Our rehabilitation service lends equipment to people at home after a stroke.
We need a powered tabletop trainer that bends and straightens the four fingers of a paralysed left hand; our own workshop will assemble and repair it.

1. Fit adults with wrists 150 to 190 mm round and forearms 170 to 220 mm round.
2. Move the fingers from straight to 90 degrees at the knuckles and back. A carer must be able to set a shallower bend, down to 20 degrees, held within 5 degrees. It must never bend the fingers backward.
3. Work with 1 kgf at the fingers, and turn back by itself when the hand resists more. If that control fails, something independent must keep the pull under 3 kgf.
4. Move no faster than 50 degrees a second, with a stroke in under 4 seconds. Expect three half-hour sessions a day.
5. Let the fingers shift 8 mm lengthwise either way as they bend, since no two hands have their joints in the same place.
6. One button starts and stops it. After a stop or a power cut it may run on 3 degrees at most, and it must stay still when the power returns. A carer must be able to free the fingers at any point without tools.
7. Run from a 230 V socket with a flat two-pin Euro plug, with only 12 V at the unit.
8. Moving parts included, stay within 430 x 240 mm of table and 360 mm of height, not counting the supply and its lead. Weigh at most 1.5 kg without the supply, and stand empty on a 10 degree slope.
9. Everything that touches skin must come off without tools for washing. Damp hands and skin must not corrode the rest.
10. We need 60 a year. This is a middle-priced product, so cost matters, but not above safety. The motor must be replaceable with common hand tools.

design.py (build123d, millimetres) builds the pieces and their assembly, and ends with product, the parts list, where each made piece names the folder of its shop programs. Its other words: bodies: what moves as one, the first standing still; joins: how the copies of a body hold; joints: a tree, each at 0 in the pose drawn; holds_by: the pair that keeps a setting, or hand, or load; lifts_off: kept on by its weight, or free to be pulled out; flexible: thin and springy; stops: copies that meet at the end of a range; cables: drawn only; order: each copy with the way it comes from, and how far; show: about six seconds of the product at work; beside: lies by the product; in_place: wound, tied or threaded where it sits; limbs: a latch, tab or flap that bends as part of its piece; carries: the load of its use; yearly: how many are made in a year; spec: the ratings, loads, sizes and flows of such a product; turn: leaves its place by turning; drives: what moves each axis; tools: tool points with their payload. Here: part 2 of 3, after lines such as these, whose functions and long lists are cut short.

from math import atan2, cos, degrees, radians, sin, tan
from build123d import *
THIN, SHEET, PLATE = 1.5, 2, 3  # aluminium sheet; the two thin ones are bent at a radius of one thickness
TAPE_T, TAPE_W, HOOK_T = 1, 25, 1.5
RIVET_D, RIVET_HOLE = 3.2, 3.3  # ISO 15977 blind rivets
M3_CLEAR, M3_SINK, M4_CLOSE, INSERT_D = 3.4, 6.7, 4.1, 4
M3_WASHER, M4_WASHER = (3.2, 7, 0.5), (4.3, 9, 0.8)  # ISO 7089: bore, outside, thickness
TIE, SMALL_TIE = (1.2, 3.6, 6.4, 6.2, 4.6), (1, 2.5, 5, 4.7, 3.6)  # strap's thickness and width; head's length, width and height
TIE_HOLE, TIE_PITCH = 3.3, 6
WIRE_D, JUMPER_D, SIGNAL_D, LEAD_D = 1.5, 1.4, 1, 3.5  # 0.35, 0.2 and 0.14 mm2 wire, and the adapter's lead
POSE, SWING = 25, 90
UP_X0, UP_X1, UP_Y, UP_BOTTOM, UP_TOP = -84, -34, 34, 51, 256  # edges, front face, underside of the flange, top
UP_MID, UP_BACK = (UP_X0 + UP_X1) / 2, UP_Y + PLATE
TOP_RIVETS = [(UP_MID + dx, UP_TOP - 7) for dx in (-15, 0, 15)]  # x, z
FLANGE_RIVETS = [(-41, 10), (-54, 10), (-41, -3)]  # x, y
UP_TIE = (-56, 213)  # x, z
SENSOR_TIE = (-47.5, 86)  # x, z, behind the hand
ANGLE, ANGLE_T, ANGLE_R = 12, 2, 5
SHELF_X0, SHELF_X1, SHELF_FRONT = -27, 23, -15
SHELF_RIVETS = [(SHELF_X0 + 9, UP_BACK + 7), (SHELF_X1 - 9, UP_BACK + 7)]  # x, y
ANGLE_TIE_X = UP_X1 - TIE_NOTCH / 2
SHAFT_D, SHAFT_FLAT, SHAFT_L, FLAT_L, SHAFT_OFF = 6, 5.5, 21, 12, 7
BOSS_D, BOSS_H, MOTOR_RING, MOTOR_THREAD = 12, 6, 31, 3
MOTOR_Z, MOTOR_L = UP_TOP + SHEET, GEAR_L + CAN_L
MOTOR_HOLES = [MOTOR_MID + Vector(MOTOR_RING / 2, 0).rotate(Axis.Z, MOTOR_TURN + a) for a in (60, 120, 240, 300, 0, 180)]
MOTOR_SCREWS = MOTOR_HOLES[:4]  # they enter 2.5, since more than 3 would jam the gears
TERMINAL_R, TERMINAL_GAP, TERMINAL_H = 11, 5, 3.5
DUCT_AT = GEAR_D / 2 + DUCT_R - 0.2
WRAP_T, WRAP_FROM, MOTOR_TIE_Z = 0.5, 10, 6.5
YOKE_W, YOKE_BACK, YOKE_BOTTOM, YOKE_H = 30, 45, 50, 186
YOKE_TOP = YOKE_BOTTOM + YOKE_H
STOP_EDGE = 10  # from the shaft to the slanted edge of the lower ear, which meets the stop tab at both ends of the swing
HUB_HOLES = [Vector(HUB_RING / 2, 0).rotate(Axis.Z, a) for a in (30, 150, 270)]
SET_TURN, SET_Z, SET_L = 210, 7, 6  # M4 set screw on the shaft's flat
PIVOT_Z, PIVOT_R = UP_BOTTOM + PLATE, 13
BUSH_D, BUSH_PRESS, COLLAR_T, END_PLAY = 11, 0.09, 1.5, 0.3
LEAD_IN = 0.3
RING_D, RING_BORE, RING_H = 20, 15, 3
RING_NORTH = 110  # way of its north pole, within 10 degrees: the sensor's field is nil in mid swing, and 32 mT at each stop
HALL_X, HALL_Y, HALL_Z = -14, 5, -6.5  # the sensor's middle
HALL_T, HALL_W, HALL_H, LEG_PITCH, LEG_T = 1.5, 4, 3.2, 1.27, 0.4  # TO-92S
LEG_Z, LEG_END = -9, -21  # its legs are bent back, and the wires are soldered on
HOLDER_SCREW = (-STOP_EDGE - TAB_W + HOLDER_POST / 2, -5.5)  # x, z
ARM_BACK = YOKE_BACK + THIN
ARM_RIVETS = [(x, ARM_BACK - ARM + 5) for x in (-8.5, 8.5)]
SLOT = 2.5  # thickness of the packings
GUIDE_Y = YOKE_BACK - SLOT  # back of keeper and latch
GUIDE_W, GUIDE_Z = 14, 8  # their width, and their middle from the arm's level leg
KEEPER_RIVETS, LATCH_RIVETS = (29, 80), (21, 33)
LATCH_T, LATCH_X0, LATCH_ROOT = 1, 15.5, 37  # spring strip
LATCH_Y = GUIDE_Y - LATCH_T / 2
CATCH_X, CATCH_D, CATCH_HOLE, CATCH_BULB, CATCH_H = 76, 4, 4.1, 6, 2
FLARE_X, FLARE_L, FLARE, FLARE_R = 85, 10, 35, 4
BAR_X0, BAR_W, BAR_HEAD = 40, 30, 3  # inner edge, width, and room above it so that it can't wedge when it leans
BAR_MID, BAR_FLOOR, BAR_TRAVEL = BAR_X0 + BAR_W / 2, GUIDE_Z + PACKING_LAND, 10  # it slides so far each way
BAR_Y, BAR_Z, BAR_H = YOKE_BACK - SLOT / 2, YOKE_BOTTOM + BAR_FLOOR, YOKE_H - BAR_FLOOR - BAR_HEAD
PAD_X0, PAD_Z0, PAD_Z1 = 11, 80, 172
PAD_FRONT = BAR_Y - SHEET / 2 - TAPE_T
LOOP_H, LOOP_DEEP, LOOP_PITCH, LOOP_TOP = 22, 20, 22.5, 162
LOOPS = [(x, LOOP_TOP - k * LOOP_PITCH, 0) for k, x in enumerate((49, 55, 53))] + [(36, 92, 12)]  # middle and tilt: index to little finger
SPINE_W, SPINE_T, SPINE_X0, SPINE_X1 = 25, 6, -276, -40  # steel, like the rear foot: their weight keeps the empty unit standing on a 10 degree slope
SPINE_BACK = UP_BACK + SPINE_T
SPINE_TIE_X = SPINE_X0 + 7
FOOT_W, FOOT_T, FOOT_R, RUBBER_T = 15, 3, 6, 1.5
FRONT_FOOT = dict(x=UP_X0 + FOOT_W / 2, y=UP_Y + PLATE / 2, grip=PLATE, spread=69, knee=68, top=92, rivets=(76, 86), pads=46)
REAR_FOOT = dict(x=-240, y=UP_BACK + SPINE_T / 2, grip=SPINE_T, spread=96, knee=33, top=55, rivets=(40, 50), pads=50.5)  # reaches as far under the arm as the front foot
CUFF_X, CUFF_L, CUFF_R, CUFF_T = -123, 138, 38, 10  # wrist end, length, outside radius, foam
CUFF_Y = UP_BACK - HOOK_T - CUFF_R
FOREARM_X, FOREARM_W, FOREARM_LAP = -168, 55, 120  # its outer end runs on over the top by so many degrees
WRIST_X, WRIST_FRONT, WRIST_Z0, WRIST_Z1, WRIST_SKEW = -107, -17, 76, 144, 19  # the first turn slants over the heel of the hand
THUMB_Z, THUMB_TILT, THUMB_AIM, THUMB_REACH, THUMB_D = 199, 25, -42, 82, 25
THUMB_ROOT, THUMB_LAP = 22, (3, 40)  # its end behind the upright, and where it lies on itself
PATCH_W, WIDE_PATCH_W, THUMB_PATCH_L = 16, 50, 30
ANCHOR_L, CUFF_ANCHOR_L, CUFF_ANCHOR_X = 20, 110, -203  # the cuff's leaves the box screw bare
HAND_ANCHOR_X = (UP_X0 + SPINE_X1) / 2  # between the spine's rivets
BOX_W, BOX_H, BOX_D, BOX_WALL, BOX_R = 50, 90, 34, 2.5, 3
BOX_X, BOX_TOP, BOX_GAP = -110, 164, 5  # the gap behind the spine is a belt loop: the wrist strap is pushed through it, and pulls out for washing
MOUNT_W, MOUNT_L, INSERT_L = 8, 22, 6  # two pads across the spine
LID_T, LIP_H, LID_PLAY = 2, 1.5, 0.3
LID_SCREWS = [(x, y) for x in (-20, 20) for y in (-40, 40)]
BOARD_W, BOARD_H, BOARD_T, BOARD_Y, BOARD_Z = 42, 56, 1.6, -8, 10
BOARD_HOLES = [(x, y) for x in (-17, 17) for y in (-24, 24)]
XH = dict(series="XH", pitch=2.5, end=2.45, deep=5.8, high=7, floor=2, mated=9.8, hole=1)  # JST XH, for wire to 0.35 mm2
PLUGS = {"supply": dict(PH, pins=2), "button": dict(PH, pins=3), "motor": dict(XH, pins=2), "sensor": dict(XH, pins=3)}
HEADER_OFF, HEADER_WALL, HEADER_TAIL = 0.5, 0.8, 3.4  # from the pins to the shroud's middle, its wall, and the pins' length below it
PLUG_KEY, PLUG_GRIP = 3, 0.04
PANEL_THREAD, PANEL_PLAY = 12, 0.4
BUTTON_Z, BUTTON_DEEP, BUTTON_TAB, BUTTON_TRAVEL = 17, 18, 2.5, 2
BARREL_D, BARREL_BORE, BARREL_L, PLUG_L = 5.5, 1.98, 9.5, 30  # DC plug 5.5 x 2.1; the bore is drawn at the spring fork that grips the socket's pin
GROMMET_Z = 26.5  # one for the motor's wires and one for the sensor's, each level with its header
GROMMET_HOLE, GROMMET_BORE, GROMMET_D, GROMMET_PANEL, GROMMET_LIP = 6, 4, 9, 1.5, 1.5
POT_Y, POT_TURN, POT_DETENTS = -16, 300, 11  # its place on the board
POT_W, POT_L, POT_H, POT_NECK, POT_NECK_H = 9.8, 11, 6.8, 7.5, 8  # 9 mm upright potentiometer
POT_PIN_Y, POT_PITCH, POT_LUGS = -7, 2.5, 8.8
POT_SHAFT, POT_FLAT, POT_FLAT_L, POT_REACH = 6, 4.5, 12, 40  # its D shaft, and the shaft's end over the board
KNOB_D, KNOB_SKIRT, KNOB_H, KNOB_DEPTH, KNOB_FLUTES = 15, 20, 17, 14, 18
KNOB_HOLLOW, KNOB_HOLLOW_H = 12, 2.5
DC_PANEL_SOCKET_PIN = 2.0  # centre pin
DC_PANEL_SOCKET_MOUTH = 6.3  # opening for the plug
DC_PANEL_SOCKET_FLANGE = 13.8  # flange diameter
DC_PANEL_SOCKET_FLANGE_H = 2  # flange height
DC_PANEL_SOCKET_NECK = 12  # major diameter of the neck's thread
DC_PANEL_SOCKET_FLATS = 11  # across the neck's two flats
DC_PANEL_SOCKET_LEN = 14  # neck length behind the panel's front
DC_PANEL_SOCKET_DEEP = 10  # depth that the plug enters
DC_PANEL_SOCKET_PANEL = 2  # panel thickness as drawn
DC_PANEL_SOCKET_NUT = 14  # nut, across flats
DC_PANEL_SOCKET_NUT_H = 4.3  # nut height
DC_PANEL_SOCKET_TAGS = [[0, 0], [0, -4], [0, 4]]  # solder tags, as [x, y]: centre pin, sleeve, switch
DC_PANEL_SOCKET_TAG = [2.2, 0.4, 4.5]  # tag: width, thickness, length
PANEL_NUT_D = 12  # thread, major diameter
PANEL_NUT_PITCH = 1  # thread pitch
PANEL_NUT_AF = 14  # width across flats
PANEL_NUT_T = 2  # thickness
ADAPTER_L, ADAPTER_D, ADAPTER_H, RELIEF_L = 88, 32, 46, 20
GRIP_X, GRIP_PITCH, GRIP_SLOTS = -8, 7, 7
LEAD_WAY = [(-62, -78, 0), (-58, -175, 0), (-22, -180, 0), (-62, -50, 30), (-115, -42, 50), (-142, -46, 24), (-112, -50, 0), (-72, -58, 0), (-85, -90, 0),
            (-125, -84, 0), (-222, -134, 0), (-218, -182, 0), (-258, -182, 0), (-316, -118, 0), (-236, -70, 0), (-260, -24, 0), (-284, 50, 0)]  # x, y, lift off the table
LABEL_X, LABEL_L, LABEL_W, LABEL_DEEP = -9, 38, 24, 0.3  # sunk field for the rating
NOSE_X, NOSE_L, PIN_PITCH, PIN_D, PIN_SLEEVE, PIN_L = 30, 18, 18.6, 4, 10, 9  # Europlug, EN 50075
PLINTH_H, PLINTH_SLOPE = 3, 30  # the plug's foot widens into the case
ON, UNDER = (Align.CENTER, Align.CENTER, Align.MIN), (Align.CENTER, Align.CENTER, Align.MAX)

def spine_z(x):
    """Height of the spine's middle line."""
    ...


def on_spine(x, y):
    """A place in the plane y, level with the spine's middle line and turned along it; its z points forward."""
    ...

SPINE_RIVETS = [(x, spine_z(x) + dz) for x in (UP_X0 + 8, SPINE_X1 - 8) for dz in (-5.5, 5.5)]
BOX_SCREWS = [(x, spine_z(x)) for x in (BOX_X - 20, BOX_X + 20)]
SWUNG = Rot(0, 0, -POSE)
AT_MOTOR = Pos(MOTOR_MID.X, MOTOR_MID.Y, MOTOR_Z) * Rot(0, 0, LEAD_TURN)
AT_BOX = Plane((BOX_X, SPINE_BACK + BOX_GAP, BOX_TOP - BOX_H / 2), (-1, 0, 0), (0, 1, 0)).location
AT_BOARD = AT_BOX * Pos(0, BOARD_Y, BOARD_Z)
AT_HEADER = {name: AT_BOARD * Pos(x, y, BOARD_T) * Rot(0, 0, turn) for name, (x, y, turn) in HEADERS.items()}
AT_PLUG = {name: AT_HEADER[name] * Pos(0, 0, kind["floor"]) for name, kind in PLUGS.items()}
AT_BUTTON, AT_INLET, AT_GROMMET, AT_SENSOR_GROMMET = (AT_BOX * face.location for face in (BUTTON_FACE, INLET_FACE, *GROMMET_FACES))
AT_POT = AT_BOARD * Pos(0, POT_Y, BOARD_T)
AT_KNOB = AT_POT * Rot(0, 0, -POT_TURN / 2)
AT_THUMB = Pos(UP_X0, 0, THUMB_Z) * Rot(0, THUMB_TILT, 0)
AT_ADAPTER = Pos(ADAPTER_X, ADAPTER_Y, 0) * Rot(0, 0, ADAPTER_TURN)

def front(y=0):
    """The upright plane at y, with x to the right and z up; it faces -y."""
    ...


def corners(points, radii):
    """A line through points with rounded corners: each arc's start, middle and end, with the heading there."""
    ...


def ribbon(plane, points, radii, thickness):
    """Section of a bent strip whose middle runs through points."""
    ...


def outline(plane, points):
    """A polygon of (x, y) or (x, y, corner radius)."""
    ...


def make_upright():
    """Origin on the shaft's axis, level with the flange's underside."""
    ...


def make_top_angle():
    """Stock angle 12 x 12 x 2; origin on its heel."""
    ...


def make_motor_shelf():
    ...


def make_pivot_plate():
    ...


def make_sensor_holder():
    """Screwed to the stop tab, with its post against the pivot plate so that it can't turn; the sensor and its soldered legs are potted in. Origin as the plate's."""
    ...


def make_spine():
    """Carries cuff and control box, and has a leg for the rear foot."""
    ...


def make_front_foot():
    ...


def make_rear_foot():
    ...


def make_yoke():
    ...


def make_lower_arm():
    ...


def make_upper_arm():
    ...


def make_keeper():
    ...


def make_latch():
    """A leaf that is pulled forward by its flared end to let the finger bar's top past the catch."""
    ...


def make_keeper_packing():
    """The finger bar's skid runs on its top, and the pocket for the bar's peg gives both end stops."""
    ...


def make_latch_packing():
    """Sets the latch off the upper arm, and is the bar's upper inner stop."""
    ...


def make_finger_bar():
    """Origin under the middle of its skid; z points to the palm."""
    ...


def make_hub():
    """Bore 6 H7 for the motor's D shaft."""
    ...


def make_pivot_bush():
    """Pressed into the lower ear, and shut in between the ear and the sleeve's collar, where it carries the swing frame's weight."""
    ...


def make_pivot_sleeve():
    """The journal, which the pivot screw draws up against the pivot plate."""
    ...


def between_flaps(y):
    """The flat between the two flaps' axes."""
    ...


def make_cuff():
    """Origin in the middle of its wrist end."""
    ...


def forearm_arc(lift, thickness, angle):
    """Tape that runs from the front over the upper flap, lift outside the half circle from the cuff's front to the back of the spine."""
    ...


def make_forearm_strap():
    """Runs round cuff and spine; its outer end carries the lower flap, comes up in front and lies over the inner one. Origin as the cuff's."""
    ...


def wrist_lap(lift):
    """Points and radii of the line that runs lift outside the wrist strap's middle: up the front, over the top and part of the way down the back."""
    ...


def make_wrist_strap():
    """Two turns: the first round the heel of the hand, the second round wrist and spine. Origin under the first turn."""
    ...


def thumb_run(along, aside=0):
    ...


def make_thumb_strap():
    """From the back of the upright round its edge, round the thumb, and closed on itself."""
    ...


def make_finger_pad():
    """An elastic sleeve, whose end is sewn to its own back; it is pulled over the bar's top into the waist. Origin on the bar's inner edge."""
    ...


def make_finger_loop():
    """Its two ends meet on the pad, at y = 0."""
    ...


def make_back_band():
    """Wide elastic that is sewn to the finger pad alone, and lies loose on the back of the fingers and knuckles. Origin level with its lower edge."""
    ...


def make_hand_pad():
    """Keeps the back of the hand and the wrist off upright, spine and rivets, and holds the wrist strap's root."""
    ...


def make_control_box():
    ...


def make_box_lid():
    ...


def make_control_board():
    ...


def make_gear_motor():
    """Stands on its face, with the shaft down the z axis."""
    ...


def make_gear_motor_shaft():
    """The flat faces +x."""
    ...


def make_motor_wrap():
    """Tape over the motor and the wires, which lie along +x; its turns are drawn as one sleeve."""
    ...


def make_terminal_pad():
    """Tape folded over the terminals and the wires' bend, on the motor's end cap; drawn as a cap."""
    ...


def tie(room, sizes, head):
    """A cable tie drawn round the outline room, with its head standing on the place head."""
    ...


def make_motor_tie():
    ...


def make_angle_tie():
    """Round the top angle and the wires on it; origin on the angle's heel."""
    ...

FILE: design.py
def panel_tie(plate, bundle):
    """Through two holes in a plate, round what lies behind it; origin on the plate's front."""
    half = (TIE_PITCH - SMALL_TIE[0]) / 2 - 0.4
    return tie(outline(Plane.XY, [(-half, 0), (half, 0), (half, plate + bundle, 0.7), (-half, plate + bundle, 0.7)]), SMALL_TIE, Pos(0, plate + bundle + 0.2))


def make_upright_tie():
    return panel_tie(PLATE, WIRE_D + 0.2)


def make_spine_tie():
    return panel_tie(SPINE_T, LEAD_D + 0.2)


def make_relief_tie():
    """Round the wires behind a grommet, so that a pull on them doesn't reach the plug."""
    return tie(SlotOverall(2 * WIRE_D + 0.3, WIRE_D + 0.2), SMALL_TIE, Pos(0, WIRE_D / 2 + 0.3))


def octagon(half):
    """Outline of the push switch's bezel and cap."""
    with BuildSketch() as sketch:
        RegularPolygon(half, 8, major_radius=False, rotation=22.5)
        fillet(sketch.vertices(), 2)
    return sketch.sketch


def make_button_body():
    with BuildPart() as body:
        extrude(octagon(7.6), 5.5)
        chamfer(body.edges().group_by(Axis.Z)[-1], 0.8)
        Cylinder(PANEL_THREAD / 2, 10, align=UNDER)
        Cylinder(5, BUTTON_DEEP, align=UNDER)
        extrude(octagon(5.6), 5.5, mode=Mode.SUBTRACT)
        with Locations((0, 0, -BUTTON_DEEP)), GridLocations(2 * BUTTON_TAB, 0, 2, 1):
            Box(0.5, 2.4, 5, align=UNDER)
    return body.part


def make_button_cap():
    with BuildPart() as cap:
        extrude(octagon(5.5), 8.5)
        fillet(cap.edges().group_by(Axis.Z)[-1], 0.8)
        with Locations(Pos(0, 0, 8 + 16) * Rot(90, 0, 0)):  # dished for a fingertip
            Sphere(16, mode=Mode.SUBTRACT)
    return cap.part


def make_panel_nut_nut():
    r, c = PANEL_NUT_D / 2, 0.2 * PANEL_NUT_PITCH  # thread drawn at its major diameter, with a small lead-in
    rise = 0.052 * PANEL_NUT_AF  # the corners are turned off at 30 degrees on the outer face
    with BuildPart() as nut:
        with BuildSketch(Plane.XZ):
            with BuildLine():
                Polyline((r + c, 0), (0.58 * PANEL_NUT_AF, 0), (0.58 * PANEL_NUT_AF, PANEL_NUT_T - rise), (0.49 * PANEL_NUT_AF, PANEL_NUT_T), (r + c, PANEL_NUT_T), (r, PANEL_NUT_T - c), (r, c), close=True)
            make_face()
        revolve(axis=Axis.Z)
        with BuildSketch():
            RegularPolygon(PANEL_NUT_AF / 2, 6, major_radius=False)
        extrude(amount=PANEL_NUT_T, mode=Mode.INTERSECT)
    return nut.part


def make_dc_panel_socket_body():
    with BuildPart() as body:
        Cylinder(DC_PANEL_SOCKET_NECK / 2, DC_PANEL_SOCKET_LEN, align=(Align.CENTER, Align.CENTER, Align.MAX))
        Box(DC_PANEL_SOCKET_NECK, DC_PANEL_SOCKET_FLATS, 2 * DC_PANEL_SOCKET_LEN, mode=Mode.INTERSECT)  # two flats keep it from turning
        Cylinder(DC_PANEL_SOCKET_FLANGE / 2, DC_PANEL_SOCKET_FLANGE_H, align=(Align.CENTER, Align.CENTER, Align.MIN))
        chamfer(body.edges().group_by(Axis.Z)[-1], 0.5)
        with Locations((0, 0, DC_PANEL_SOCKET_FLANGE_H)):
            Cylinder(DC_PANEL_SOCKET_MOUTH / 2, DC_PANEL_SOCKET_DEEP, align=(Align.CENTER, Align.CENTER, Align.MAX), mode=Mode.SUBTRACT)
    return body.part


def make_dc_panel_socket_metal():
    wide, thick, long = DC_PANEL_SOCKET_TAG
    with BuildPart() as metal:
        with Locations((0, 0, DC_PANEL_SOCKET_FLANGE_H - DC_PANEL_SOCKET_DEEP)):
            Cylinder(DC_PANEL_SOCKET_PIN / 2, DC_PANEL_SOCKET_DEEP - 1, align=(Align.CENTER, Align.CENTER, Align.MIN))
        fillet(metal.edges().group_by(Axis.Z)[-1], 0.3 * DC_PANEL_SOCKET_PIN)
        for x, y in DC_PANEL_SOCKET_TAGS:
            with Locations((x, y, -DC_PANEL_SOCKET_LEN - long / 2)):
                Box(wide, thick, long)
            with Locations(Location((x, y, -DC_PANEL_SOCKET_LEN - 0.65 * long), (90, 0, 0))):
                Cylinder(0.28 * wide, 2, mode=Mode.SUBTRACT)  # wire eye
    return metal.part


def make_dc_panel_socket_nut():
    with BuildPart() as nut:
        with BuildSketch(Plane.XY.offset(-DC_PANEL_SOCKET_PANEL)):
            RegularPolygon(DC_PANEL_SOCKET_NUT / 2, 6, major_radius=False, rotation=30)
            Circle(DC_PANEL_SOCKET_NECK / 2 + 0.02, mode=Mode.SUBTRACT)
        extrude(amount=-DC_PANEL_SOCKET_NUT_H)
    return nut.part


def make_dc_plug():
    with BuildPart() as plug:
        profile = [(BARREL_BORE / 2, 0), (BARREL_BORE / 2, -BARREL_L), (BARREL_D / 2, -BARREL_L, 0.4), (BARREL_D / 2, 0), (5, 0, 0.8), (5, 18, 3), (3.2, 21), (2.6, PLUG_L), (0, PLUG_L), (0, 0)]
        revolve(outline(Plane.XZ, profile), Axis.Z)
    return plug.part


def make_grommet():
    bore, rim, back = GROMMET_BORE / 2, GROMMET_D / 2, -GROMMET_PANEL - GROMMET_LIP
    with BuildPart() as grommet:
        groove = [(rim, 0), (GROMMET_HOLE / 2, 0), (GROMMET_HOLE / 2, -GROMMET_PANEL), (rim, -GROMMET_PANEL)]
        revolve(outline(Plane.XZ, [(bore, GROMMET_LIP), (rim, GROMMET_LIP, 0.6), *groove, (rim, back, 0.6), (bore, back)]), Axis.Z)
    return grommet.part


def pin_span(kind):
    """From a header's first pin to its last."""
    return (kind["pins"] - 1) * kind["pitch"]


def make_board_header(kind=PLUGS["motor"]):
    with BuildPart() as header:
        with Locations((0, -HEADER_OFF, 0)):
            Box(pin_span(kind) + 2 * kind["end"], kind["deep"], kind["high"], align=ON)
        with Locations((0, 0, kind["floor"])):
            add(make_wire_plug(kind, grip=0), mode=Mode.SUBTRACT)
        with GridLocations(kind["pitch"], 0, kind["pins"], 1):
            Cylinder(kind["hole"] / 2 - 0.05, HEADER_TAIL, align=UNDER)
    return header.part


def make_wire_plug(kind=PLUGS["motor"], grip=PLUG_GRIP):
    high, inset = kind["mated"] - kind["floor"], 2 * HEADER_WALL - grip
    with BuildPart() as plug:
        with Locations((0, -HEADER_OFF, 0)):
            Box(pin_span(kind) + 2 * kind["end"] - inset, kind["deep"] - inset, high, align=ON)
        with Locations((0, (kind["deep"] - HEADER_WALL) / 2 - HEADER_OFF, 1)):
            Box(PLUG_KEY, HEADER_WALL, high - 1, align=ON)  # key
    return plug.part


def make_ring_magnet():
    """Its north pole faces +x."""
    with BuildPart() as ring:
        Cylinder(RING_D / 2, RING_H, align=UNDER)
        Hole(RING_BORE / 2)
        fillet(ring.edges().filter_by(GeomType.CIRCLE), LEAD_IN)
    return ring.part


def make_hall_sensor():
    """Its sensing face looks along +x; origin in its middle."""
    drop = LEG_Z - HALL_Z
    with BuildPart() as sensor:
        Box(HALL_T, HALL_W, HALL_H)
        chamfer(sensor.edges().filter_by(Axis.Z).group_by(Axis.X)[-1], HALL_T / 2)
        for k in (-1, 0, 1):
            extrude(ribbon(front(k * LEG_PITCH), [(0, 0), (0, drop), (LEG_END - HALL_X, drop)], [1.5 * LEG_T], LEG_T), LEG_T / 2, both=True)
    return sensor.part


def make_potentiometer_body():
    """Stands on the board, with its pins toward -y."""
    with BuildPart() as body:
        Box(POT_W, POT_L, POT_H, align=ON)
        fillet(body.edges().filter_by(Axis.Z), 0.8)
        Cylinder(POT_NECK / 2, POT_NECK_H, align=ON)
        with Locations((0, 0, POT_NECK_H)):
            Hole(POT_SHAFT / 2 + 0.05, POT_NECK_H - 1)
        for k in (-1, 0, 1):
            extrude(ribbon(Plane.YZ.offset(k * POT_PITCH), [(1 - POT_L / 2, 1.5), (POT_PIN_Y, 1.5), (POT_PIN_Y, -3.5)], [0.5], 0.3), 0.4, both=True)
        with GridLocations(POT_LUGS, 0, 2, 1):
            Box(0.5, 1.5, 3.5, align=UNDER)
    return body.part


def make_potentiometer_shaft():
    """The flat faces +y."""
    with BuildPart() as shaft:
        with Locations((0, 0, POT_REACH)):
            Cylinder(POT_SHAFT / 2, POT_REACH - 1.1, align=UNDER)
        chamfer(shaft.edges().sort_by(Axis.Z)[-1], 0.5)
        with Locations((0, POT_FLAT, POT_REACH)):
            Box(POT_SHAFT, POT_SHAFT, POT_FLAT_L, align=UNDER, mode=Mode.SUBTRACT)
    return shaft.part


def make_knob():
    """Its mark and the flat of its bore face +y."""
    with BuildPart() as knob:
        revolve(outline(Plane.XZ, [(0, 0), (KNOB_SKIRT / 2, 0), (KNOB_SKIRT / 2, 1.5), (KNOB_D / 2, 3), (KNOB_D / 2, KNOB_H - 1), (KNOB_D / 2 - 0.8, KNOB_H), (0, KNOB_H)]), Axis.Z)
        with Locations((0, 0, 3)), PolarLocations(KNOB_D / 2 + 0.25, KNOB_FLUTES):
            Cylinder(0.9, KNOB_H, align=ON, mode=Mode.SUBTRACT)
        Cylinder(KNOB_HOLLOW / 2, KNOB_HOLLOW_H, align=ON, mode=Mode.SUBTRACT)
        with BuildSketch():
            Circle(POT_SHAFT / 2)
            with Locations((0, POT_FLAT)):
                Rectangle(POT_SHAFT, POT_SHAFT, mode=Mode.SUBTRACT)
        extrude(amount=KNOB_DEPTH, mode=Mode.SUBTRACT)
        with Locations((0, KNOB_D / 4, KNOB_H)):
            Box(1.2, 0.3 * KNOB_D, 0.4, align=UNDER, mode=Mode.SUBTRACT)
    return knob.part


def make_adapter():
    """Lies on a long side, with the mains pins toward -y and the lead toward -x."""
    with BuildPart() as case:
        Box(ADAPTER_L, ADAPTER_D, ADAPTER_H, align=ON)
        fillet(case.edges().filter_by(Axis.Y), 6)
        fillet(case.faces().filter_by(Axis.Y).edges(), 3)
        with BuildSketch(front(-4)), Locations((0, ADAPTER_H / 2)):  # seam between its halves
            Rectangle(ADAPTER_L + 2, ADAPTER_H + 2)
            RectangleRounded(ADAPTER_L - 1, ADAPTER_H - 1, 5.5, mode=Mode.SUBTRACT)
        extrude(amount=0.8, mode=Mode.SUBTRACT)
        with Locations(front(-ADAPTER_D / 2)), Locations((GRIP_X, ADAPTER_H / 2)), GridLocations(GRIP_PITCH, ADAPTER_H, GRIP_SLOTS, 2):
            Box(2, 4, 14, mode=Mode.SUBTRACT)
        with Locations(front(-ADAPTER_D / 2)), Locations((LABEL_X, ADAPTER_H / 2)):
            Box(LABEL_L, LABEL_W, LABEL_DEEP, align=UNDER, mode=Mode.SUBTRACT)
        with BuildSketch(front(-ADAPTER_D / 2 - PLINTH_H)) as face:
            with Locations((NOSE_X, ADAPTER_H / 2)):
                Polygon((0, 17.6), (-6.8, 12.6), (-6.8, -12.6), (0, -17.6), (6.8, -12.6), (6.8, 12.6), align=None)
            fillet(face.vertices(), 2)
        extrude(amount=NOSE_L)
        extrude(face.sketch, -PLINTH_H, taper=-PLINTH_SLOPE)
        with Locations(front(-ADAPTER_D / 2 - PLINTH_H - NOSE_L)), Locations((NOSE_X, ADAPTER_H / 2)), GridLocations(0, PIN_PITCH, 1, 2):
            Cylinder(PIN_D / 2 - 0.1, PIN_SLEEVE, align=ON)
        with Locations(Plane((-ADAPTER_L / 2, 0, ADAPTER_H / 2), z_dir=(-1, 0, 0))):  # ribbed bend relief
            Cone(3.4, 2.4, RELIEF_L, align=ON)
            for k in range(5):
                with Locations((0, 0, 4 * k)):
                    Cylinder(4.8 - 0.4 * k, 2.4, align=ON)
    return case.part


def make_mains_pin():
    with BuildPart() as pin:
        Cylinder(PIN_D / 2, PIN_L, align=ON)
        fillet(pin.edges().sort_by(Axis.Z)[-1], 1.4)
    return pin.part


# ---- Standard parts
def make_rivet(grip, d=RIVET_D, bulb=4.8, tail=2.4, mandrel=True):
    """Blind rivet as set: the head stands on z = 0, the swollen end lies beyond the grip."""
    head, crown, bore = 1.05 * d, 0.4 * d, 0.3 * d
    with BuildPart() as rivet:
        with BuildSketch(Plane.XZ):
            with BuildLine():
                Polyline((head, 0.4), (head, 0), (d / 2, 0), (d / 2, -grip), (bulb / 2, -grip), (bulb / 2, -grip - tail / 2))
                TangentArc((bulb / 2, -grip - tail / 2), (0.54 * d, -grip - tail), tangent=(0, -1))
                Polyline((0.54 * d, -grip - tail), (bore, -grip - tail), (bore, crown))
                TangentArc((bore, crown), (head, 0.4), tangent=(1, 0))
            make_face()
        revolve(axis=Axis.Z)
        if mandrel:
            Cylinder(bore, grip + tail, align=UNDER)
            with Locations((0, 0, -grip - tail)):
                Cylinder(0.45 * d, 1, align=UNDER)
            fillet(rivet.edges().sort_by(Axis.Z)[0], 0.7)
    return rivet.part


def make_catch_rivet():
    """Its mandrel is knocked out, and its swollen end is pressed down to the height of the latch's catch."""
    return make_rivet(LATCH_T, CATCH_D, CATCH_BULB, CATCH_H, mandrel=False)


def make_pan_screw(d, length, head, high, point=0.0):
    with BuildPart() as screw:
        tip = [(d / 2, point - length), (0.2, -length)] if point else [(d / 2, 0.12 * d - length), (0.38 * d, -length)]
        revolve(outline(Plane.XZ, [(0, high), (head / 2, high, 0.55 * high), (head / 2, 0), (d / 2, 0), *tip, (0, -length)]), Axis.Z)
        with BuildSketch(Plane.XY.offset(high)):  # cross recess
            Rectangle(0.52 * head, 0.12 * head)
            Rectangle(0.12 * head, 0.52 * head)
        extrude(amount=-0.6 * high, mode=Mode.SUBTRACT)
    return screw.part


def make_box_screw():
    with BuildPart() as screw:
        revolve(outline(Plane.XZ, [(0, 0), (M3_SINK / 2, 0), (1.5, 1.5 - M3_SINK / 2), (1.5, -10), (0, -10)]), Axis.Z)
        with BuildSketch():
            RegularPolygon(1, 6, major_radius=False)
        extrude(amount=-1.3, mode=Mode.SUBTRACT)
    return screw.part


def make_set_screw():
    with BuildPart() as screw:
        Cylinder(2, SET_L, align=UNDER)
        chamfer(screw.edges().sort_by(Axis.Z)[0], 0.45)
        with BuildSketch():
            RegularPolygon(1, 6, major_radius=False)
        extrude(amount=-2, mode=Mode.SUBTRACT)
    return screw.part


def make_lock_nut():
    with BuildPart() as nut:
        with BuildSketch():
            RegularPolygon(3.5, 6, major_radius=False)
        extrude(amount=3.2)
        Cylinder(3.3, 5, align=ON)
        fillet(nut.edges().sort_by(Axis.Z)[-1], 0.6)
        Hole(2)
    return nut.part


def make_ring(bore, outside, high):
    with BuildPart() as ring:
        Cylinder(outside / 2, abs(high), align=ON if high > 0 else UNDER)
        Hole(bore / 2)
    return ring.part


def make_rubber_pad():
    with BuildPart() as pad:
        Cylinder(FOOT_W / 2, RUBBER_T, align=UNDER)
        fillet(pad.edges().sort_by(Axis.Z)[0], 0.5)
    return pad.part


def make_patch(length, width):
    """A flat pair of hook and loop tapes, closed."""
    with BuildPart() as patch:
        Box(length, width, HOOK_T, align=ON)
    return patch.part


def make_closure():
    """The pair between the wrist strap's turns, as worn."""
    with BuildPart() as closure:
        extrude(ribbon(Plane.YZ, *wrist_lap((TAPE_T + HOOK_T) / 2), HOOK_T), PATCH_W / 2, both=True)
    return closure.part


def make_wide_closure():
    """The pair between the forearm strap's ends, as worn. Origin as the cuff's."""
    with BuildPart() as closure:
        extrude(between_flaps(-CUFF_R - TAPE_T), HOOK_T, dir=(0, -1, 0))
        add(forearm_arc(TAPE_T, HOOK_T, FOREARM_LAP))
        with Locations((FOREARM_X - CUFF_X, 0, 0)):
            Box(WIDE_PATCH_W, 4 * CUFF_R, 6 * CUFF_R, mode=Mode.INTERSECT)
    return closure.part


# ---- Cables
def spot(place, x=0, y=0, z=0):
    return (place * Pos(x, y, z)).position


def cable(d, finish, points, radii):
    """A cable on the fixed frame, through points, with rounded corners."""
    radii = radii if isinstance(radii, list) else [radii] * len(points)
    stations = [station for arc in corners(points, radii) for station in arc[::2]]
    return {"d": d, "finish": finish, "through": [["frame", list(p), list(way)] for p, way in stations]}


def easy(points):
    """The widest radii that a loose lead takes at the corners of its way."""
    legs = [Vector(b) - Vector(a) for a, b in zip(points, points[1:])]
    turns = [0] + [tan(radians(a.get_angle(b)) / 2) for a, b in zip(legs, legs[1:])] + [0]
    room = [(leg.length - 2) / (a + b) for leg, a, b in zip(legs, turns, turns[1:])]
    return [min(a, b) for a, b in zip(room, room[1:])]


def contact(header, side):
    """Where a wire leaves a plug: at its first pin (-1), its middle (0) or its last pin (1)."""
    return spot(AT_HEADER[header], side * pin_span(PLUGS[header]) / 2, 0, PLUGS[header]["mated"])


def jumper(header, side, tag, finish):
    """A wire from a plug on the board, in an arch, to a solder tag."""
    start = contact(header, side)
    crown = spot(AT_BOX, z=BOX_D - 3).Y
    return cable(JUMPER_D, finish, [start, (start.X, crown, start.Z), (tag.X, crown, tag.Z), tag], 5)


def motor_wire(side):
    """From the board through the grommet, up the back of the upright, over the top angle and up the motor."""
    apart, close = side * (WIRE_D / 2 + 0.05), UP_BACK + WIRE_D / 2 + 0.1
    x, on_angle = UP_TIE[0] - apart, UP_BACK + ANGLE / 2 - apart
    return cable(WIRE_D, "black pvc", [
        contact("motor", side),
        spot(AT_HEADER["motor"], apart, 0, GROMMET_Z - BOARD_Z - BOARD_T),
        spot(AT_GROMMET, apart, 0, 16 - apart),
        (x, close, BOX_TOP),
        (x, close, UP_TIE[1] + 12),
        (x + 2 - apart, UP_BACK + ANGLE + 8, UP_TOP + 1),
        (ANGLE_TIE_X - 12 - apart, on_angle, UP_TOP + 2.5),
        (SHELF_X0 + 3 - apart, on_angle, MOTOR_Z + 1.2),
        spot(AT_MOTOR, DUCT_AT, apart, 1.6 - apart),
        spot(AT_MOTOR, DUCT_AT, apart, MOTOR_L + TERMINAL_H - 1),
        spot(AT_MOTOR, TERMINAL_R + 0.25, side * TERMINAL_GAP / 2, MOTOR_L + TERMINAL_H - 1)], 4.8)


def sensor_wire(side):
    """From the board through the lower grommet, down the back of the upright and under its flange to a leg of the Hall sensor."""
    apart, close, low = side * (SIGNAL_D + 0.05), UP_BACK + SIGNAL_D / 2 + 0.1, PIVOT_Z + LEG_Z
    x, leg, out = SENSOR_TIE[0] + apart, HALL_Y + side * LEG_PITCH, spot(AT_SENSOR_GROMMET, apart)
    return cable(SIGNAL_D, "black pvc", [
        contact("sensor", side),
        spot(AT_HEADER["sensor"], side * XH["pitch"], 0, GROMMET_Z + apart - BOARD_Z - BOARD_T),
        (x, out.Y, out.Z), (x, close, out.Z), (x, close, low), (x, leg, low), (LEG_END, leg, low)], [3.2, 12, 5, 5, 4])


def supply_lead():
    """From the adapter over the table, round the elbow end and along the back of the spine to the DC plug."""
    floor, behind, tied = LEAD_D / 2 + 0.1, SPINE_BACK + LEAD_D / 2 + 0.1, spine_z(SPINE_TIE_X)
    start = -ADAPTER_L / 2 - RELIEF_L
    loose = [(x, y, floor + lift) for x, y, lift in LEAD_WAY]
    way = [spot(AT_ADAPTER, start, 0, ADAPTER_H / 2), spot(AT_ADAPTER, start - 22, 0, ADAPTER_H / 2), *loose,
           (SPINE_X0 - 20, behind, tied), (SPINE_TIE_X + 30, behind, tied), spot(AT_INLET, z=PLUG_L + 28), spot(AT_INLET, z=PLUG_L + DC_PANEL_SOCKET_FLANGE_H)]
    return cable(LEAD_D, "black pvc", way, easy(way)[:-3] + [20, 40, 40])


RIVET_GRIPS = {"Upright rivet": PLATE + ANGLE_T, "Shelf rivet": SHEET + ANGLE_T, "Spine rivet": PLATE + SPINE_T, "Front foot rivet": PLATE + 2 * FOOT_T,
               "Rear foot rivet": SPINE_T + 2 * FOOT_T, "Arm rivet": SHEET + THIN, "Keeper rivet": 2 * THIN + SLOT, "Latch rivet": THIN + SLOT + LATCH_T}

if __name__ == "__main__":
    FORWARD, BACKWARD, DOWNWARD = Rot(90, 0, 0), Rot(-90, 0, 0), Rot(180, 0, 0)  # where a piece's z points
    rivet = {name: make_rivet(grip, mandrel=name != "Keeper rivet") for name, grip in RIVET_GRIPS.items()}
    motor_screw, hub_screw, tapping_screw = make_pan_screw(3, 5, 5.6, 2.4), make_pan_screw(3, 8, 5.6, 2.4), make_pan_screw(2.2, 9.5, 4.2, 1.8, 1.8)
    motor_washer, insert, rubber_pad, loop = make_ring(*M3_WASHER), make_ring(3, INSERT_D, -INSERT_L), make_rubber_pad(), make_finger_loop()
    mains_pin, anchor = make_mains_pin(), make_patch(TAPE_W, ANCHOR_L)
    upright_tie, grommet, relief_tie = make_upright_tie(), make_grommet(), make_relief_tie()
    at_cuff = Pos(CUFF_X, CUFF_Y, spine_z(CUFF_X))
    assembly = Compound(children=[
        Pos(0, 0, UP_BOTTOM) * make_upright(),  # Upright-1
        Pos(0, UP_BACK, UP_TOP) * make_top_angle(),  # Top angle-1
        Pos(0, 0, UP_TOP) * make_motor_shelf(),  # Motor shelf-1
        Pos(0, 0, PIVOT_Z) * make_pivot_plate(),  # Pivot plate-1
        Pos(0, UP_BACK, 0) * make_spine(),  # Spine-1
        Pos(FRONT_FOOT["x"], FRONT_FOOT["y"], 0) * make_front_foot(),  # Front foot-1
        Pos(REAR_FOOT["x"], REAR_FOOT["y"], 0) * make_rear_foot(),  # Rear foot-1
        *[Pos(f["x"], f["y"] + way * f["pads"], RUBBER_T) * rubber_pad for f in (FRONT_FOOT, REAR_FOOT) for way in (-1, 1)],  # Rubber pad
        *[Pos(x, UP_Y, z) * FORWARD * rivet["Upright rivet"] for x, z in TOP_RIVETS],  # Upright rivet
        *[Pos(x, y, PIVOT_Z + SHEET) * rivet["Upright rivet"] for x, y in FLANGE_RIVETS],  # Upright rivet
        *[Pos(x, y, MOTOR_Z) * rivet["Shelf rivet"] for x, y in SHELF_RIVETS],  # Shelf rivet
        *[Pos(x, UP_Y, z) * FORWARD * rivet["Spine rivet"] for x, z in SPINE_RIVETS],  # Spine rivet
        *[Pos(FRONT_FOOT["x"], UP_Y - FOOT_T, z) * FORWARD * rivet["Front foot rivet"] for z in FRONT_FOOT["rivets"]],  # Front foot rivet
        *[Pos(REAR_FOOT["x"], UP_BACK - FOOT_T, z) * FORWARD * rivet["Rear foot rivet"] for z in REAR_FOOT["rivets"]],  # Rear foot rivet
        Pos(0, 0, MOTOR_Z) * make_gear_motor(),  # Gear motor-1
        SWUNG * Pos(0, 0, MOTOR_Z) * Rot(0, 0, SET_TURN) * make_gear_motor_shaft(),  # Gear motor shaft-1
        *[Pos(p.X, p.Y, UP_TOP) * DOWNWARD * motor_washer for p in MOTOR_SCREWS],  # Motor washer
        *[Pos(p.X, p.Y, UP_TOP - M3_WASHER[2]) * DOWNWARD * motor_screw for p in MOTOR_SCREWS],  # Motor screw
        AT_MOTOR * make_motor_wrap(),  # Motor tape-1
        AT_MOTOR * Pos(0, 0, MOTOR_L) * make_terminal_pad(),  # Terminal tape-1
        AT_MOTOR * Pos(0, 0, MOTOR_TIE_Z) * make_motor_tie(),  # Gearbox tie-1
        Pos(ANGLE_TIE_X, UP_BACK, UP_TOP) * Plane.YZ.location * make_angle_tie(),  # Angle tie-1
        Pos(UP_TIE[0], UP_Y, UP_TIE[1]) * upright_tie,  # Upright tie-1
        Pos(SENSOR_TIE[0], UP_Y, SENSOR_TIE[1]) * upright_tie,  # Upright tie-2
        Pos(SPINE_TIE_X, UP_BACK, spine_z(SPINE_TIE_X)) * Rot(0, 90, 0) * make_spine_tie(),  # Spine tie-1

        SWUNG * Pos(0, 0, YOKE_BOTTOM) * make_yoke(),  # Yoke-1
        SWUNG * Pos(0, 0, YOKE_TOP) * make_hub(),  # Hub-1
        *[SWUNG * Pos(p.X, p.Y, YOKE_TOP - SHEET) * DOWNWARD * hub_screw for p in HUB_HOLES],  # Hub screw
        SWUNG * Rot(0, 0, SET_TURN) * Pos(SHAFT_FLAT - SHAFT_D / 2 + SET_L, 0, YOKE_TOP + SET_Z) * Rot(0, 90, 0) * make_set_screw(),  # Set screw-1
        SWUNG * Pos(0, 0, YOKE_BOTTOM) * make_lower_arm(),  # Lower arm-1
        SWUNG * Pos(0, 0, YOKE_TOP) * make_upper_arm(),  # Upper arm-1
        *[SWUNG * Pos(x, y, YOKE_BOTTOM - THIN) * DOWNWARD * rivet["Arm rivet"] for x, y in ARM_RIVETS],  # Arm rivet
        *[SWUNG * Pos(x, y, YOKE_TOP + THIN) * rivet["Arm rivet"] for x, y in ARM_RIVETS],  # Arm rivet
        SWUNG * Pos(0, YOKE_BACK, YOKE_BOTTOM) * FORWARD * make_keeper_packing(),  # Keeper packing-1
        SWUNG * Pos(sum(KEEPER_RIVETS) / 2, GUIDE_Y, YOKE_BOTTOM + GUIDE_Z) * FORWARD * make_keeper(),  # Keeper-1
        SWUNG * Pos(0, YOKE_BACK, YOKE_TOP - GUIDE_Z) * FORWARD * make_latch_packing(),  # Latch packing-1
        SWUNG * Pos(0, 0, YOKE_TOP - GUIDE_Z) * make_latch(),  # Latch-1
        *[SWUNG * Pos(x, ARM_BACK, YOKE_BOTTOM + GUIDE_Z) * BACKWARD * rivet["Keeper rivet"] for x in KEEPER_RIVETS],  # Keeper rivet
        *[SWUNG * Pos(x, ARM_BACK, YOKE_TOP - GUIDE_Z) * BACKWARD * rivet["Latch rivet"] for x in LATCH_RIVETS],  # Latch rivet
        SWUNG * Pos(CATCH_X, GUIDE_Y - LATCH_T, YOKE_TOP - GUIDE_Z) * FORWARD * make_catch_rivet(),  # Catch rivet-1
        SWUNG * Pos(BAR_MID, BAR_Y + SHEET / 2, BAR_Z) * FORWARD * make_finger_bar(),  # Finger bar-1
        SWUNG * Pos(BAR_X0, BAR_Y, PAD_Z0) * make_finger_pad(),  # Finger pad-1
        *[SWUNG * Pos(x, PAD_FRONT, z) * Rot(0, -tilt, 0) * loop for x, z, tilt in LOOPS],  # Finger loop
        Pos(0, 0, YOKE_BOTTOM) * make_pivot_bush(),  # Pivot bush-1
        Pos(0, 0, YOKE_BOTTOM - COLLAR_T) * make_pivot_sleeve(),  # Pivot sleeve-1
        Pos(0, 0, PIVOT_Z + SHEET) * make_ring(*M4_WASHER),  # Pivot washer-1
        Pos(0, 0, PIVOT_Z + SHEET + M4_WASHER[2]) * make_pan_screw(4, 16, 8, 3.1),  # Pivot screw-1
        Pos(0, 0, YOKE_BOTTOM - 2 * COLLAR_T) * DOWNWARD * make_lock_nut(),  # Pivot nut-1
        Pos(0, 0, YOKE_BOTTOM) * Rot(0, 0, RING_NORTH) * make_ring_magnet(),  # Ring magnet-1
        Pos(0, 0, PIVOT_Z) * make_sensor_holder(),  # Sensor holder-1
        Pos(HALL_X, HALL_Y, PIVOT_Z + HALL_Z) * make_hall_sensor(),  # Hall sensor-1
        Pos(HOLDER_SCREW[0], STOP_EDGE + SHEET, PIVOT_Z + HOLDER_SCREW[1]) * BACKWARD * tapping_screw,  # Holder screw-1
        at_cuff * make_cuff(),  # Cuff-1
        at_cuff * make_forearm_strap(),  # Forearm strap-1
        Pos(WRIST_X, 0, WRIST_Z0) * make_wrist_strap(),  # Wrist strap-1
        AT_THUMB * make_thumb_strap(),  # Thumb strap-1
        Pos(0, 0, PAD_Z0) * make_back_band(),  # Elastic back band-1
        Pos(0, UP_Y - HOOK_T, 0) * make_hand_pad(),  # Hand pad-1
        at_cuff * make_wide_closure(),  # Wide closure-1
        Pos(WRIST_X + (TAPE_W - PATCH_W) / 2, 0, WRIST_Z0) * make_closure(),  # Closure-1
        AT_THUMB * Pos(thumb_run(THUMB_LAP[0] + THUMB_PATCH_L / 2, TAPE_T / 2)) * Rot(0, 0, THUMB_AIM) * BACKWARD * make_patch(THUMB_PATCH_L, PATCH_W),  # Thumb closure-1
        on_spine(CUFF_ANCHOR_X, UP_BACK) * make_patch(CUFF_ANCHOR_L, TAPE_W),  # Cuff anchor-1
        Pos(HAND_ANCHOR_X, UP_Y, spine_z(HAND_ANCHOR_X)) * FORWARD * Rot(0, 0, 90) * anchor,  # Anchor-1
        on_spine(FOREARM_X, SPINE_BACK + HOOK_T) * anchor,  # Anchor-2
        AT_THUMB * Pos(THUMB_ROOT - ANCHOR_L / 2, UP_BACK, 0) * BACKWARD * Rot(0, 0, 90) * anchor,  # Anchor-3
        AT_BOX * make_control_box(),  # Control box-1
        AT_BOX * Pos(0, 0, BOX_D) * make_box_lid(),  # Box lid-1
        AT_BOARD * make_control_board(),  # Control board-1
        *[AT_BOARD * Pos(x, y, BOARD_T) * tapping_screw for x, y in BOARD_HOLES],  # Tapping screw
        *[AT_BOX * Pos(x, y, BOX_D + LID_T) * tapping_screw for x, y in LID_SCREWS],  # Tapping screw
        *[Pos(x, SPINE_BACK, z) * FORWARD * insert for x, z in BOX_SCREWS],  # Insert
        *[Pos(x, UP_BACK, z) * FORWARD * make_box_screw() for x, z in BOX_SCREWS],  # Box screw
        AT_HEADER["supply"] * make_board_header(PLUGS["supply"]),  # Supply header-1
        AT_PLUG["supply"] * make_wire_plug(PLUGS["supply"]),  # Supply plug-1
        AT_HEADER["button"] * make_board_header(PLUGS["button"]),  # Switch header-1
        AT_PLUG["button"] * make_wire_plug(PLUGS["button"]),  # Switch plug-1
        AT_HEADER["motor"] * make_board_header(PLUGS["motor"]),  # Board header-1
        AT_PLUG["motor"] * make_wire_plug(PLUGS["motor"]),  # Wire plug-1
        AT_HEADER["sensor"] * make_board_header(PLUGS["sensor"]),  # Sensor header-1
        AT_PLUG["sensor"] * make_wire_plug(PLUGS["sensor"]),  # Sensor plug-1
        AT_POT * make_potentiometer_body(),  # Arc potentiometer-1
        AT_KNOB * make_potentiometer_shaft(),  # Arc potentiometer shaft-1
        AT_KNOB * Pos(0, 0, POT_REACH + 0.5 - KNOB_DEPTH) * make_knob(),  # Arc knob-1
        AT_BUTTON * make_button_body(),  # Push switch-1
        AT_BUTTON * Pos(0, 0, BUTTON_TRAVEL) * make_button_cap(),  # Push switch button-1
        AT_BUTTON * Pos(0, 0, -BOX_WALL) * DOWNWARD * make_panel_nut_nut(),  # Switch nut-1
        AT_INLET * make_dc_panel_socket_body(),  # DC socket-1
        AT_INLET * make_dc_panel_socket_metal(),  # Socket contacts-1
        AT_INLET * Pos(0, 0, DC_PANEL_SOCKET_PANEL - BOX_WALL) * make_dc_panel_socket_nut(),  # Socket nut-1
        *[place * grommet for place in (AT_GROMMET, AT_SENSOR_GROMMET)],  # Grommet
        *[place * Pos(0, 0, -GROMMET_PANEL - GROMMET_LIP - SMALL_TIE[3] / 2) * relief_tie for place in (AT_GROMMET, AT_SENSOR_GROMMET)],  # Relief tie
        AT_INLET * Pos(0, 0, DC_PANEL_SOCKET_FLANGE_H) * make_dc_plug(),  # DC plug-1
        AT_ADAPTER * make_adapter(),  # Adapter-1
        *[AT_ADAPTER * Pos(NOSE_X, -ADAPTER_D / 2 - PLINTH_H - NOSE_L - PIN_SLEEVE, (ADAPTER_H + way * PIN_PITCH) / 2) * FORWARD * mains_pin for way in (-1, 1)],  # Adapter pin
    ])


def copies(name, first, last=None):
    """Copies 1 to first, or first to last."""
    return [f"{name}-{k}" for k in (range(first, last + 1) if last else range(1, first + 1))]


def made(folder, material="aluminium 5052-H32", finish="aluminium"):
    return {"folder": folder, "material": material, "finish": finish}


def blind_rivet(size, grip, grams):
    return {"bought": f"blind rivet {size}, dome, aluminium, grip {grip}", "material": "aluminium AlMg3.5", "finish": "aluminium", "grams": grams, "set": True}


def cable_tie(size, grams):
    return {"bought": f"cable tie {size}", "material": "pa66", "finish": "black plastic", "grams": grams, "flexible": True}


def panel_thread(male, z0, z1):
    return [{"male": male, "d": PANEL_THREAD, "pitch": PANEL_NUT_PITCH, "from": [0, 0, z0], "to": [0, 0, z1]}]


def put(names, way, travel):
    return {"put": [names] if isinstance(names, str) else names, "from": list(way), "travel": travel}


ABOVE, BELOW, FRONT, BEHIND, ELBOW = Vector(0, 0, 1), Vector(0, 0, -1), Vector(0, -1, 0), Vector(0, 1, 0), Vector(-1, 0, 0)
OUTWARD, PALM = spot(SWUNG, 1, 0), spot(SWUNG, 0, -1)  # along the swing arms, and across them
GEAR_MOTOR = "gear motor 37 mm, 12 V, 8 rpm, 1 N m, spur gearbox, both terminals at one side"
SOCKET = "DC barrel socket, panel 5.5 x 2.1, M12, 24 V 1 A"
SWITCH = "panel push button 12 mm, latching, raised, 3 A"
POT = "PCB potentiometer 9 mm, upright, 10k linear, 11 detents, insulated D shaft 6 x 40"
SUPPLY = "plug-in power supply 230 V to 12 V, 2 A, 24 W, double insulated, case 88 x 46 x 32"
WHITE = "#ececf2 fabric"
LOOPS_AT = spot(SWUNG, BAR_MID, PAD_FRONT - LOOP_DEEP / 2, (PAD_Z0 + PAD_Z1) / 2)
BOARD_HEADERS = ["Supply header-1", "Switch header-1", "Board header-1", "Sensor header-1"]  # J1 to J4
WIRE_PLUGS = ["Supply plug-1", "Switch plug-1", "Wire plug-1", "Sensor plug-1"]
UPSET_ON = {  # the piece that each rivet's blind end swells over
    "Top angle-1": copies("Upright rivet", 3) + copies("Shelf rivet", 2), "Upright-1": copies("Upright rivet", 4, 6), "Spine-1": copies("Spine rivet", 4),
    "Front foot-1": copies("Front foot rivet", 2), "Rear foot-1": copies("Rear foot rivet", 2), "Yoke-1": copies("Arm rivet", 4),
    "Keeper-1": copies("Keeper rivet", 2), "Latch-1": copies("Latch rivet", 2)}

product = {
    "name": "Tabletop finger flexion trainer, left hand",
    "yearly": 60,
    "pieces": {
        "Upright": made("upright"),
        "Top angle": made("top_angle", "aluminium 6063-T6"),
        "Motor shelf": made("motor_shelf"),
        "Pivot plate": made("pivot_plate"),
        "Spine": made("spine", "mild steel S235", "zinc steel"),
        "Front foot": made("front_foot"),
        "Rear foot": made("rear_foot", "mild steel S235", "zinc steel"),
        "Yoke": made("yoke"),
        "Lower arm": made("lower_arm"),
        "Upper arm": made("upper_arm"),
        "Keeper": made("keeper"),
        "Latch": made("latch", "stainless spring steel 301", "stainless steel"),
        "Finger bar": made("finger_bar", "aluminium 6061-T6"),
        "Keeper packing": made("keeper_packing", "acetal (POM)", "light grey plastic"),
        "Latch packing": made("latch_packing", "acetal (POM)", "light grey plastic"),
        "Hub": made("hub", "brass C360", "brass"),
        "Pivot sleeve": made("pivot_sleeve", "stainless steel 303", "stainless steel"),
        "Pivot bush": made("pivot_bush", "acetal (POM)", "light grey plastic"),
        "Cuff": made("cuff", "foam", "#5e5b5a foam"),
        "Forearm strap": made("forearm_strap", "fabric", WHITE),
        "Wrist strap": made("wrist_strap", "fabric", WHITE),
        "Thumb strap": made("thumb_strap", "fabric", WHITE),
        "Elastic back band": made("back_band", "fabric", WHITE),
        "Hand pad": made("hand_pad", "felt", WHITE),
        "Finger pad": made("finger_pad", "fabric", WHITE),
        "Finger loop": made("finger_loop", "fabric", WHITE),
        "Control box": made("control_box", "PA12", "black plastic"),
        "Box lid": made("box_lid", "PA12", "black plastic"),
        "Sensor holder": made("sensor_holder", "PA12", "light grey plastic"),
        "Control board": made("control_board", "FR4", "green plastic"),
        "Gear motor": {"bought": GEAR_MOTOR, "material": "steel", "finish": "zinc steel", "grams": 163,
                       "threads": [{"male": False, "d": 3, "pitch": 0.5, "from": [p.X, p.Y, 0], "to": [p.X, p.Y, MOTOR_THREAD]} for p in MOTOR_HOLES]},
        "Gear motor shaft": {"bought": GEAR_MOTOR, "material": "steel", "finish": "steel", "grams": 7},
        "Motor tape": {"bought": "PVC insulating tape 19 mm, black", "material": "PVC", "finish": "black plastic", "grams": 5, "flexible": True},
        "Terminal tape": {"bought": "rubber insulating tape 19 mm, black", "material": "rubber", "finish": "black rubber", "grams": 0.5},
        "Gearbox tie": cable_tie("3.6 x 200, nylon, 180 N", 0.6),
        "Angle tie": cable_tie("3.6 x 140, nylon, 180 N", 0.4),
        "Upright tie": cable_tie("2.5 x 100, nylon, 80 N", 0.2),
        "Spine tie": cable_tie("2.5 x 100, nylon, 80 N", 0.2),
        "Relief tie": {"bought": "nylon cable tie, 2.5 wide, closed round the wires", "material": "pa66", "finish": "black plastic", "grams": 0.1},
        "Wide closure": {"bought": "hook and loop tape 50 mm, sew-on, both halves 120 long", "material": "fabric", "finish": WHITE, "grams": 4},
        "Closure": {"bought": "hook and loop tape 16 mm, sew-on, both halves 100 long", "material": "fabric", "finish": WHITE, "grams": 1},
        "Thumb closure": {"bought": "hook and loop tape 16 mm, sew-on, both halves 30 long", "material": "fabric", "finish": WHITE, "grams": 0.3},
        "Cuff anchor": {"bought": "hook and loop tape 25 mm, both halves self-adhesive, 110 long", "material": "fabric", "finish": WHITE, "grams": 2.5},
        "Anchor": {"bought": "hook and loop tape 25 mm, self-adhesive hook half and sew-on loop half, 20 long", "material": "fabric", "finish": WHITE, "grams": 0.4},
        "Push switch": {"bought": SWITCH, "material": "PA6", "finish": "black plastic", "grams": 5, "threads": panel_thread(True, 0, -10)},
        "Push switch button": {"bought": SWITCH, "material": "PA6", "finish": "black plastic", "grams": 0.8},
        "Switch nut": {"bought": "thin panel nut M12x1, hexagon 14, 2 thick, brass", "material": "brass", "finish": "nickel", "grams": 1.1, "threads": panel_thread(False, 0, PANEL_NUT_T)},
        "DC socket": {"bought": SOCKET, "material": "pa6, glass-filled", "finish": "black plastic", "grams": 2.01, "threads": panel_thread(True, -DC_PANEL_SOCKET_LEN, 0)},
        "Socket contacts": {"bought": SOCKET, "material": "brass, nickel-plated", "finish": "nickel", "grams": 0.4},
        "Socket nut": {"bought": SOCKET, "material": "brass, nickel-plated", "finish": "nickel", "grams": 2.07,
                       "threads": panel_thread(False, -DC_PANEL_SOCKET_PANEL - DC_PANEL_SOCKET_NUT_H, -DC_PANEL_SOCKET_PANEL)},
        "Supply header": {"bought": "JST PH header B2B-PH-K-S, 2 pins, 2 A", "material": "PA6", "finish": "white plastic", "grams": 0.15},
        "Supply plug": {"bought": "JST PH plug PHR-2 with crimped contacts, 2 A", "material": "PA6", "finish": "white plastic", "grams": 0.1},
        "Switch header": {"bought": "JST PH header B3B-PH-K-S, 3 pins, 2 A", "material": "PA6", "finish": "white plastic", "grams": 0.2},
        "Switch plug": {"bought": "JST PH plug PHR-3 with two crimped contacts, 2 A", "material": "PA6", "finish": "white plastic", "grams": 0.15},
        "Board header": {"bought": "JST XH header B2B-XH-A, 2 pins, 3 A", "material": "PA6", "finish": "white plastic", "grams": 0.3},
        "Wire plug": {"bought": "JST XH plug XHP-2 with crimped contacts, 3 A", "material": "PA6", "finish": "white plastic", "grams": 0.2},
        "Sensor header": {"bought": "JST XH header B3B-XH-A, 3 pins, 3 A", "material": "PA6", "finish": "white plastic", "grams": 0.4},
        "Sensor plug": {"bought": "JST XH plug XHP-3 with crimped contacts, 3 A", "material": "PA6", "finish": "white plastic", "grams": 0.3},
        "Hall sensor": {"bought": "linear Hall sensor DRV5055A3, TO-92, 5 V, 25 mV a mT", "material": "epoxy", "finish": "black plastic", "grams": 0.1},
        "Ring magnet": {"bought": "sensor ring magnet 20 x 15 x 3, N42, magnetised across", "material": "neodymium magnet", "finish": "nickel", "grams": 3.1},
        "Arc potentiometer": {"bought": POT, "material": "zinc steel", "finish": "zinc steel", "grams": 2},
        "Arc potentiometer shaft": {"bought": POT, "material": "PA6", "finish": "black plastic", "grams": 1.2},
        "Arc knob": {"bought": "control knob for shaft 6 mm D, 15 x 17, skirt 20, black", "material": "abs", "finish": "matt black plastic", "grams": 2.4},
        "Grommet": {"bought": "rubber grommet for a 6 mm hole, 6 x 4, 1.5 mm panel", "material": "rubber", "finish": "black rubber", "grams": 0.2, "flexible": True},
        "Adapter": {"bought": SUPPLY, "material": "black plastic", "finish": "black plastic", "grams": 125},
        "Adapter pin": {"bought": SUPPLY, "material": "brass", "finish": "nickel", "grams": 1},
        "DC plug": {"bought": "DC barrel plug 5.5 x 2.1, moulded on the adapter's lead", "material": "PVC", "finish": "black plastic", "grams": 4},
        "Upright rivet": blind_rivet("3.2 x 8", "3.5 to 5", 0.4),
        "Shelf rivet": blind_rivet("3.2 x 8", "3.5 to 5", 0.4),
        "Arm rivet": blind_rivet("3.2 x 8", "3.5 to 5", 0.4),
        "Latch rivet": blind_rivet("3.2 x 8", "3.5 to 5", 0.4),
        "Keeper rivet": blind_rivet("3.2 x 10", "5 to 7", 0.5),
        "Spine rivet": blind_rivet("3.2 x 12", "7 to 9", 0.6),
        "Front foot rivet": blind_rivet("3.2 x 12", "7 to 9", 0.6),
        "Rear foot rivet": blind_rivet("3.2 x 16", "9 to 13", 0.7),
        "Catch rivet": blind_rivet("4 x 6", "1 to 3", 0.3),
        "Motor screw": {"bought": "ISO7045 M3x5"},
        "Motor washer": {"bought": "ISO7089 M3"},
        "Hub screw": {"bought": "ISO7045 M3x8"},
        "Set screw": {"bought": "ISO4026 M4x6"},
        "Pivot screw": {"bought": "ISO7045 M4x16"},
        "Pivot washer": {"bought": "ISO7089 M4"},
        "Pivot nut": {"bought": "ISO10511 M4"},
        "Box screw": {"bought": "ISO10642 M3x10"},
        "Insert": {"bought": "INSERT M3x6"},
        "Tapping screw": {"bought": "TAPPING 2.2x9.5"},
        "Holder screw": {"bought": "TAPPING 2.2x9.5"},
        "Rubber pad": {"bought": "FOOT 15x1.5"},
    },
    "bodies": {
        "frame": ["Upright-1"],
        "swing frame": ["Gear motor shaft-1", "Hub-1", "Set screw-1", *copies("Hub screw", 3), "Yoke-1", "Pivot bush-1", "Ring magnet-1", "Lower arm-1", "Upper arm-1", *copies("Arm rivet", 4),
                        "Keeper packing-1", "Keeper-1", "Latch packing-1", "Latch-1", *copies("Keeper rivet", 2), *copies("Latch rivet", 2), "Catch rivet-1"],
        "finger bar": ["Finger bar-1", "Finger pad-1", *copies("Finger loop", 4), "Elastic back band-1"],
        "button": ["Push switch button-1"],
        "knob": ["Arc potentiometer shaft-1", "Arc knob-1"],
    },
    "joins": [
        *[[name, piece, "stake"] for piece, rivets in UPSET_ON.items() for name in rivets],  # blind rivets, upset by their mandrels
        ["Pivot bush-1", "Yoke-1", "press"],
        ["Ring magnet-1", "Yoke-1", "glue"], ["Hall sensor-1", "Sensor holder-1", "glue"],  # epoxy
        *[[name, "Control box-1", "press"] for name in copies("Insert", 2)],  # knurled, and melted in
        *[[name, "Front foot-1", "glue"] for name in copies("Rubber pad", 2)],
        *[[name, "Rear foot-1", "glue"] for name in copies("Rubber pad", 3, 4)],
        ["Motor tape-1", "Gear motor-1", "glue"], ["Terminal tape-1", "Gear motor-1", "glue"],
        ["Gearbox tie-1", "Gear motor-1", "tie"], ["Angle tie-1", "Top angle-1", "tie"], ["Spine tie-1", "Spine-1", "tie"],
        *[[name, "Upright-1", "tie"] for name in copies("Upright tie", 2)],
        # Each anchor is two halves that peel apart by hand, the hook half stuck to the frame and the loop half fast on the soft piece; drawn as one
        ["Cuff anchor-1", "Spine-1", "glue"], ["Anchor-1", "Upright-1", "glue"], ["Anchor-2", "Spine-1", "glue"], ["Anchor-3", "Upright-1", "glue"],
        ["Cuff anchor-1", "Cuff-1", "glue"], *[[a, b, "sew"] for a, b in zip(copies("Anchor", 3), ("Hand pad-1", "Forearm strap-1", "Thumb strap-1"))],
        # Each closure is a hook and a loop tape, one sewn to each end of its strap, which pull apart by hand
        ["Wide closure-1", "Forearm strap-1", "sew"], ["Closure-1", "Wrist strap-1", "sew"], ["Thumb closure-1", "Thumb strap-1", "sew"],
        *[[name, "Finger pad-1", "sew"] for name in copies("Finger loop", 4)],
        ["Elastic back band-1", "Finger pad-1", "sew"], ["Wrist strap-1", "Hand pad-1", "sew"],
        *[[name, "Control board-1", "solder"] for name in (*BOARD_HEADERS, "Arc potentiometer-1")],
        *[[a, b, "press"] for a, b in zip(WIRE_PLUGS, BOARD_HEADERS)],  # keyed friction locks that pull out by hand
        ["Arc knob-1", "Arc potentiometer shaft-1", "press"],  # pushed onto the D shaft
        ["DC plug-1", "Socket contacts-1", "press"],  # held by spring contacts, and pulled out by hand
    ],
    "joints": [
        {"name": "swing", "type": "hinge", "on": "frame", "moves": "swing frame", "at": [0, 0, MOTOR_Z], "axis": [0, 0, -1], "range": [0, SWING]},
        # The bar follows the fingers, whose joints don't all lie on the shaft's axis. It stands on its skid in the lower guide, and can rise about 2.5 mm;
        # with the latch pulled, it tilts outward and lifts out with loops and band, and it clips back in past the catch by a push
        {"name": "bar", "type": "slide", "on": "swing frame", "moves": "finger bar", "at": list(spot(SWUNG, BAR_MID, BAR_Y, BAR_Z + BAR_H / 2)),
         "axis": list(OUTWARD), "range": [-BAR_TRAVEL, BAR_TRAVEL], "holds_by": "load", "lifts_off": True},
        {"name": "button", "type": "slide", "on": "frame", "moves": "button", "at": list(spot(AT_BUTTON)), "axis": [0, 0, -1], "range": [0, BUTTON_TRAVEL]},
        {"name": "arc", "type": "hinge", "on": "frame", "moves": "knob", "at": list(spot(AT_POT)), "axis": list(FRONT), "range": [-POT_TURN, 0],
         "holds_by": ["Arc potentiometer shaft-1", "Arc potentiometer-1"]},
    ],
    "stops": [
        {"joint": "swing", "at": 0, "between": ["Yoke-1", "Pivot plate-1"]},
        {"joint": "swing", "at": SWING, "between": ["Yoke-1", "Pivot plate-1"]},
        {"joint": "bar", "at": -BAR_TRAVEL, "between": ["Finger bar-1", "Keeper packing-1"]},
        {"joint": "bar", "at": -BAR_TRAVEL, "between": ["Finger bar-1", "Latch packing-1"]},
        {"joint": "bar", "at": BAR_TRAVEL, "between": ["Finger bar-1", "Keeper packing-1"]},
        {"joint": "bar", "at": BAR_TRAVEL, "between": ["Finger bar-1", "Catch rivet-1"]},
    ],
    "limbs": [{"name": "latch", "of": "Latch-1", "box": [[LATCH_ROOT, GUIDE_Y - 12, -GUIDE_W], [FLARE_X + FLARE_L + 1, GUIDE_Y + 1, GUIDE_W]],
               "at": list(spot(SWUNG, LATCH_ROOT, LATCH_Y, YOKE_TOP - GUIDE_Z)), "axis": [0, 0, -1], "range": [0, 4], "with": ["Catch rivet-1"]}],
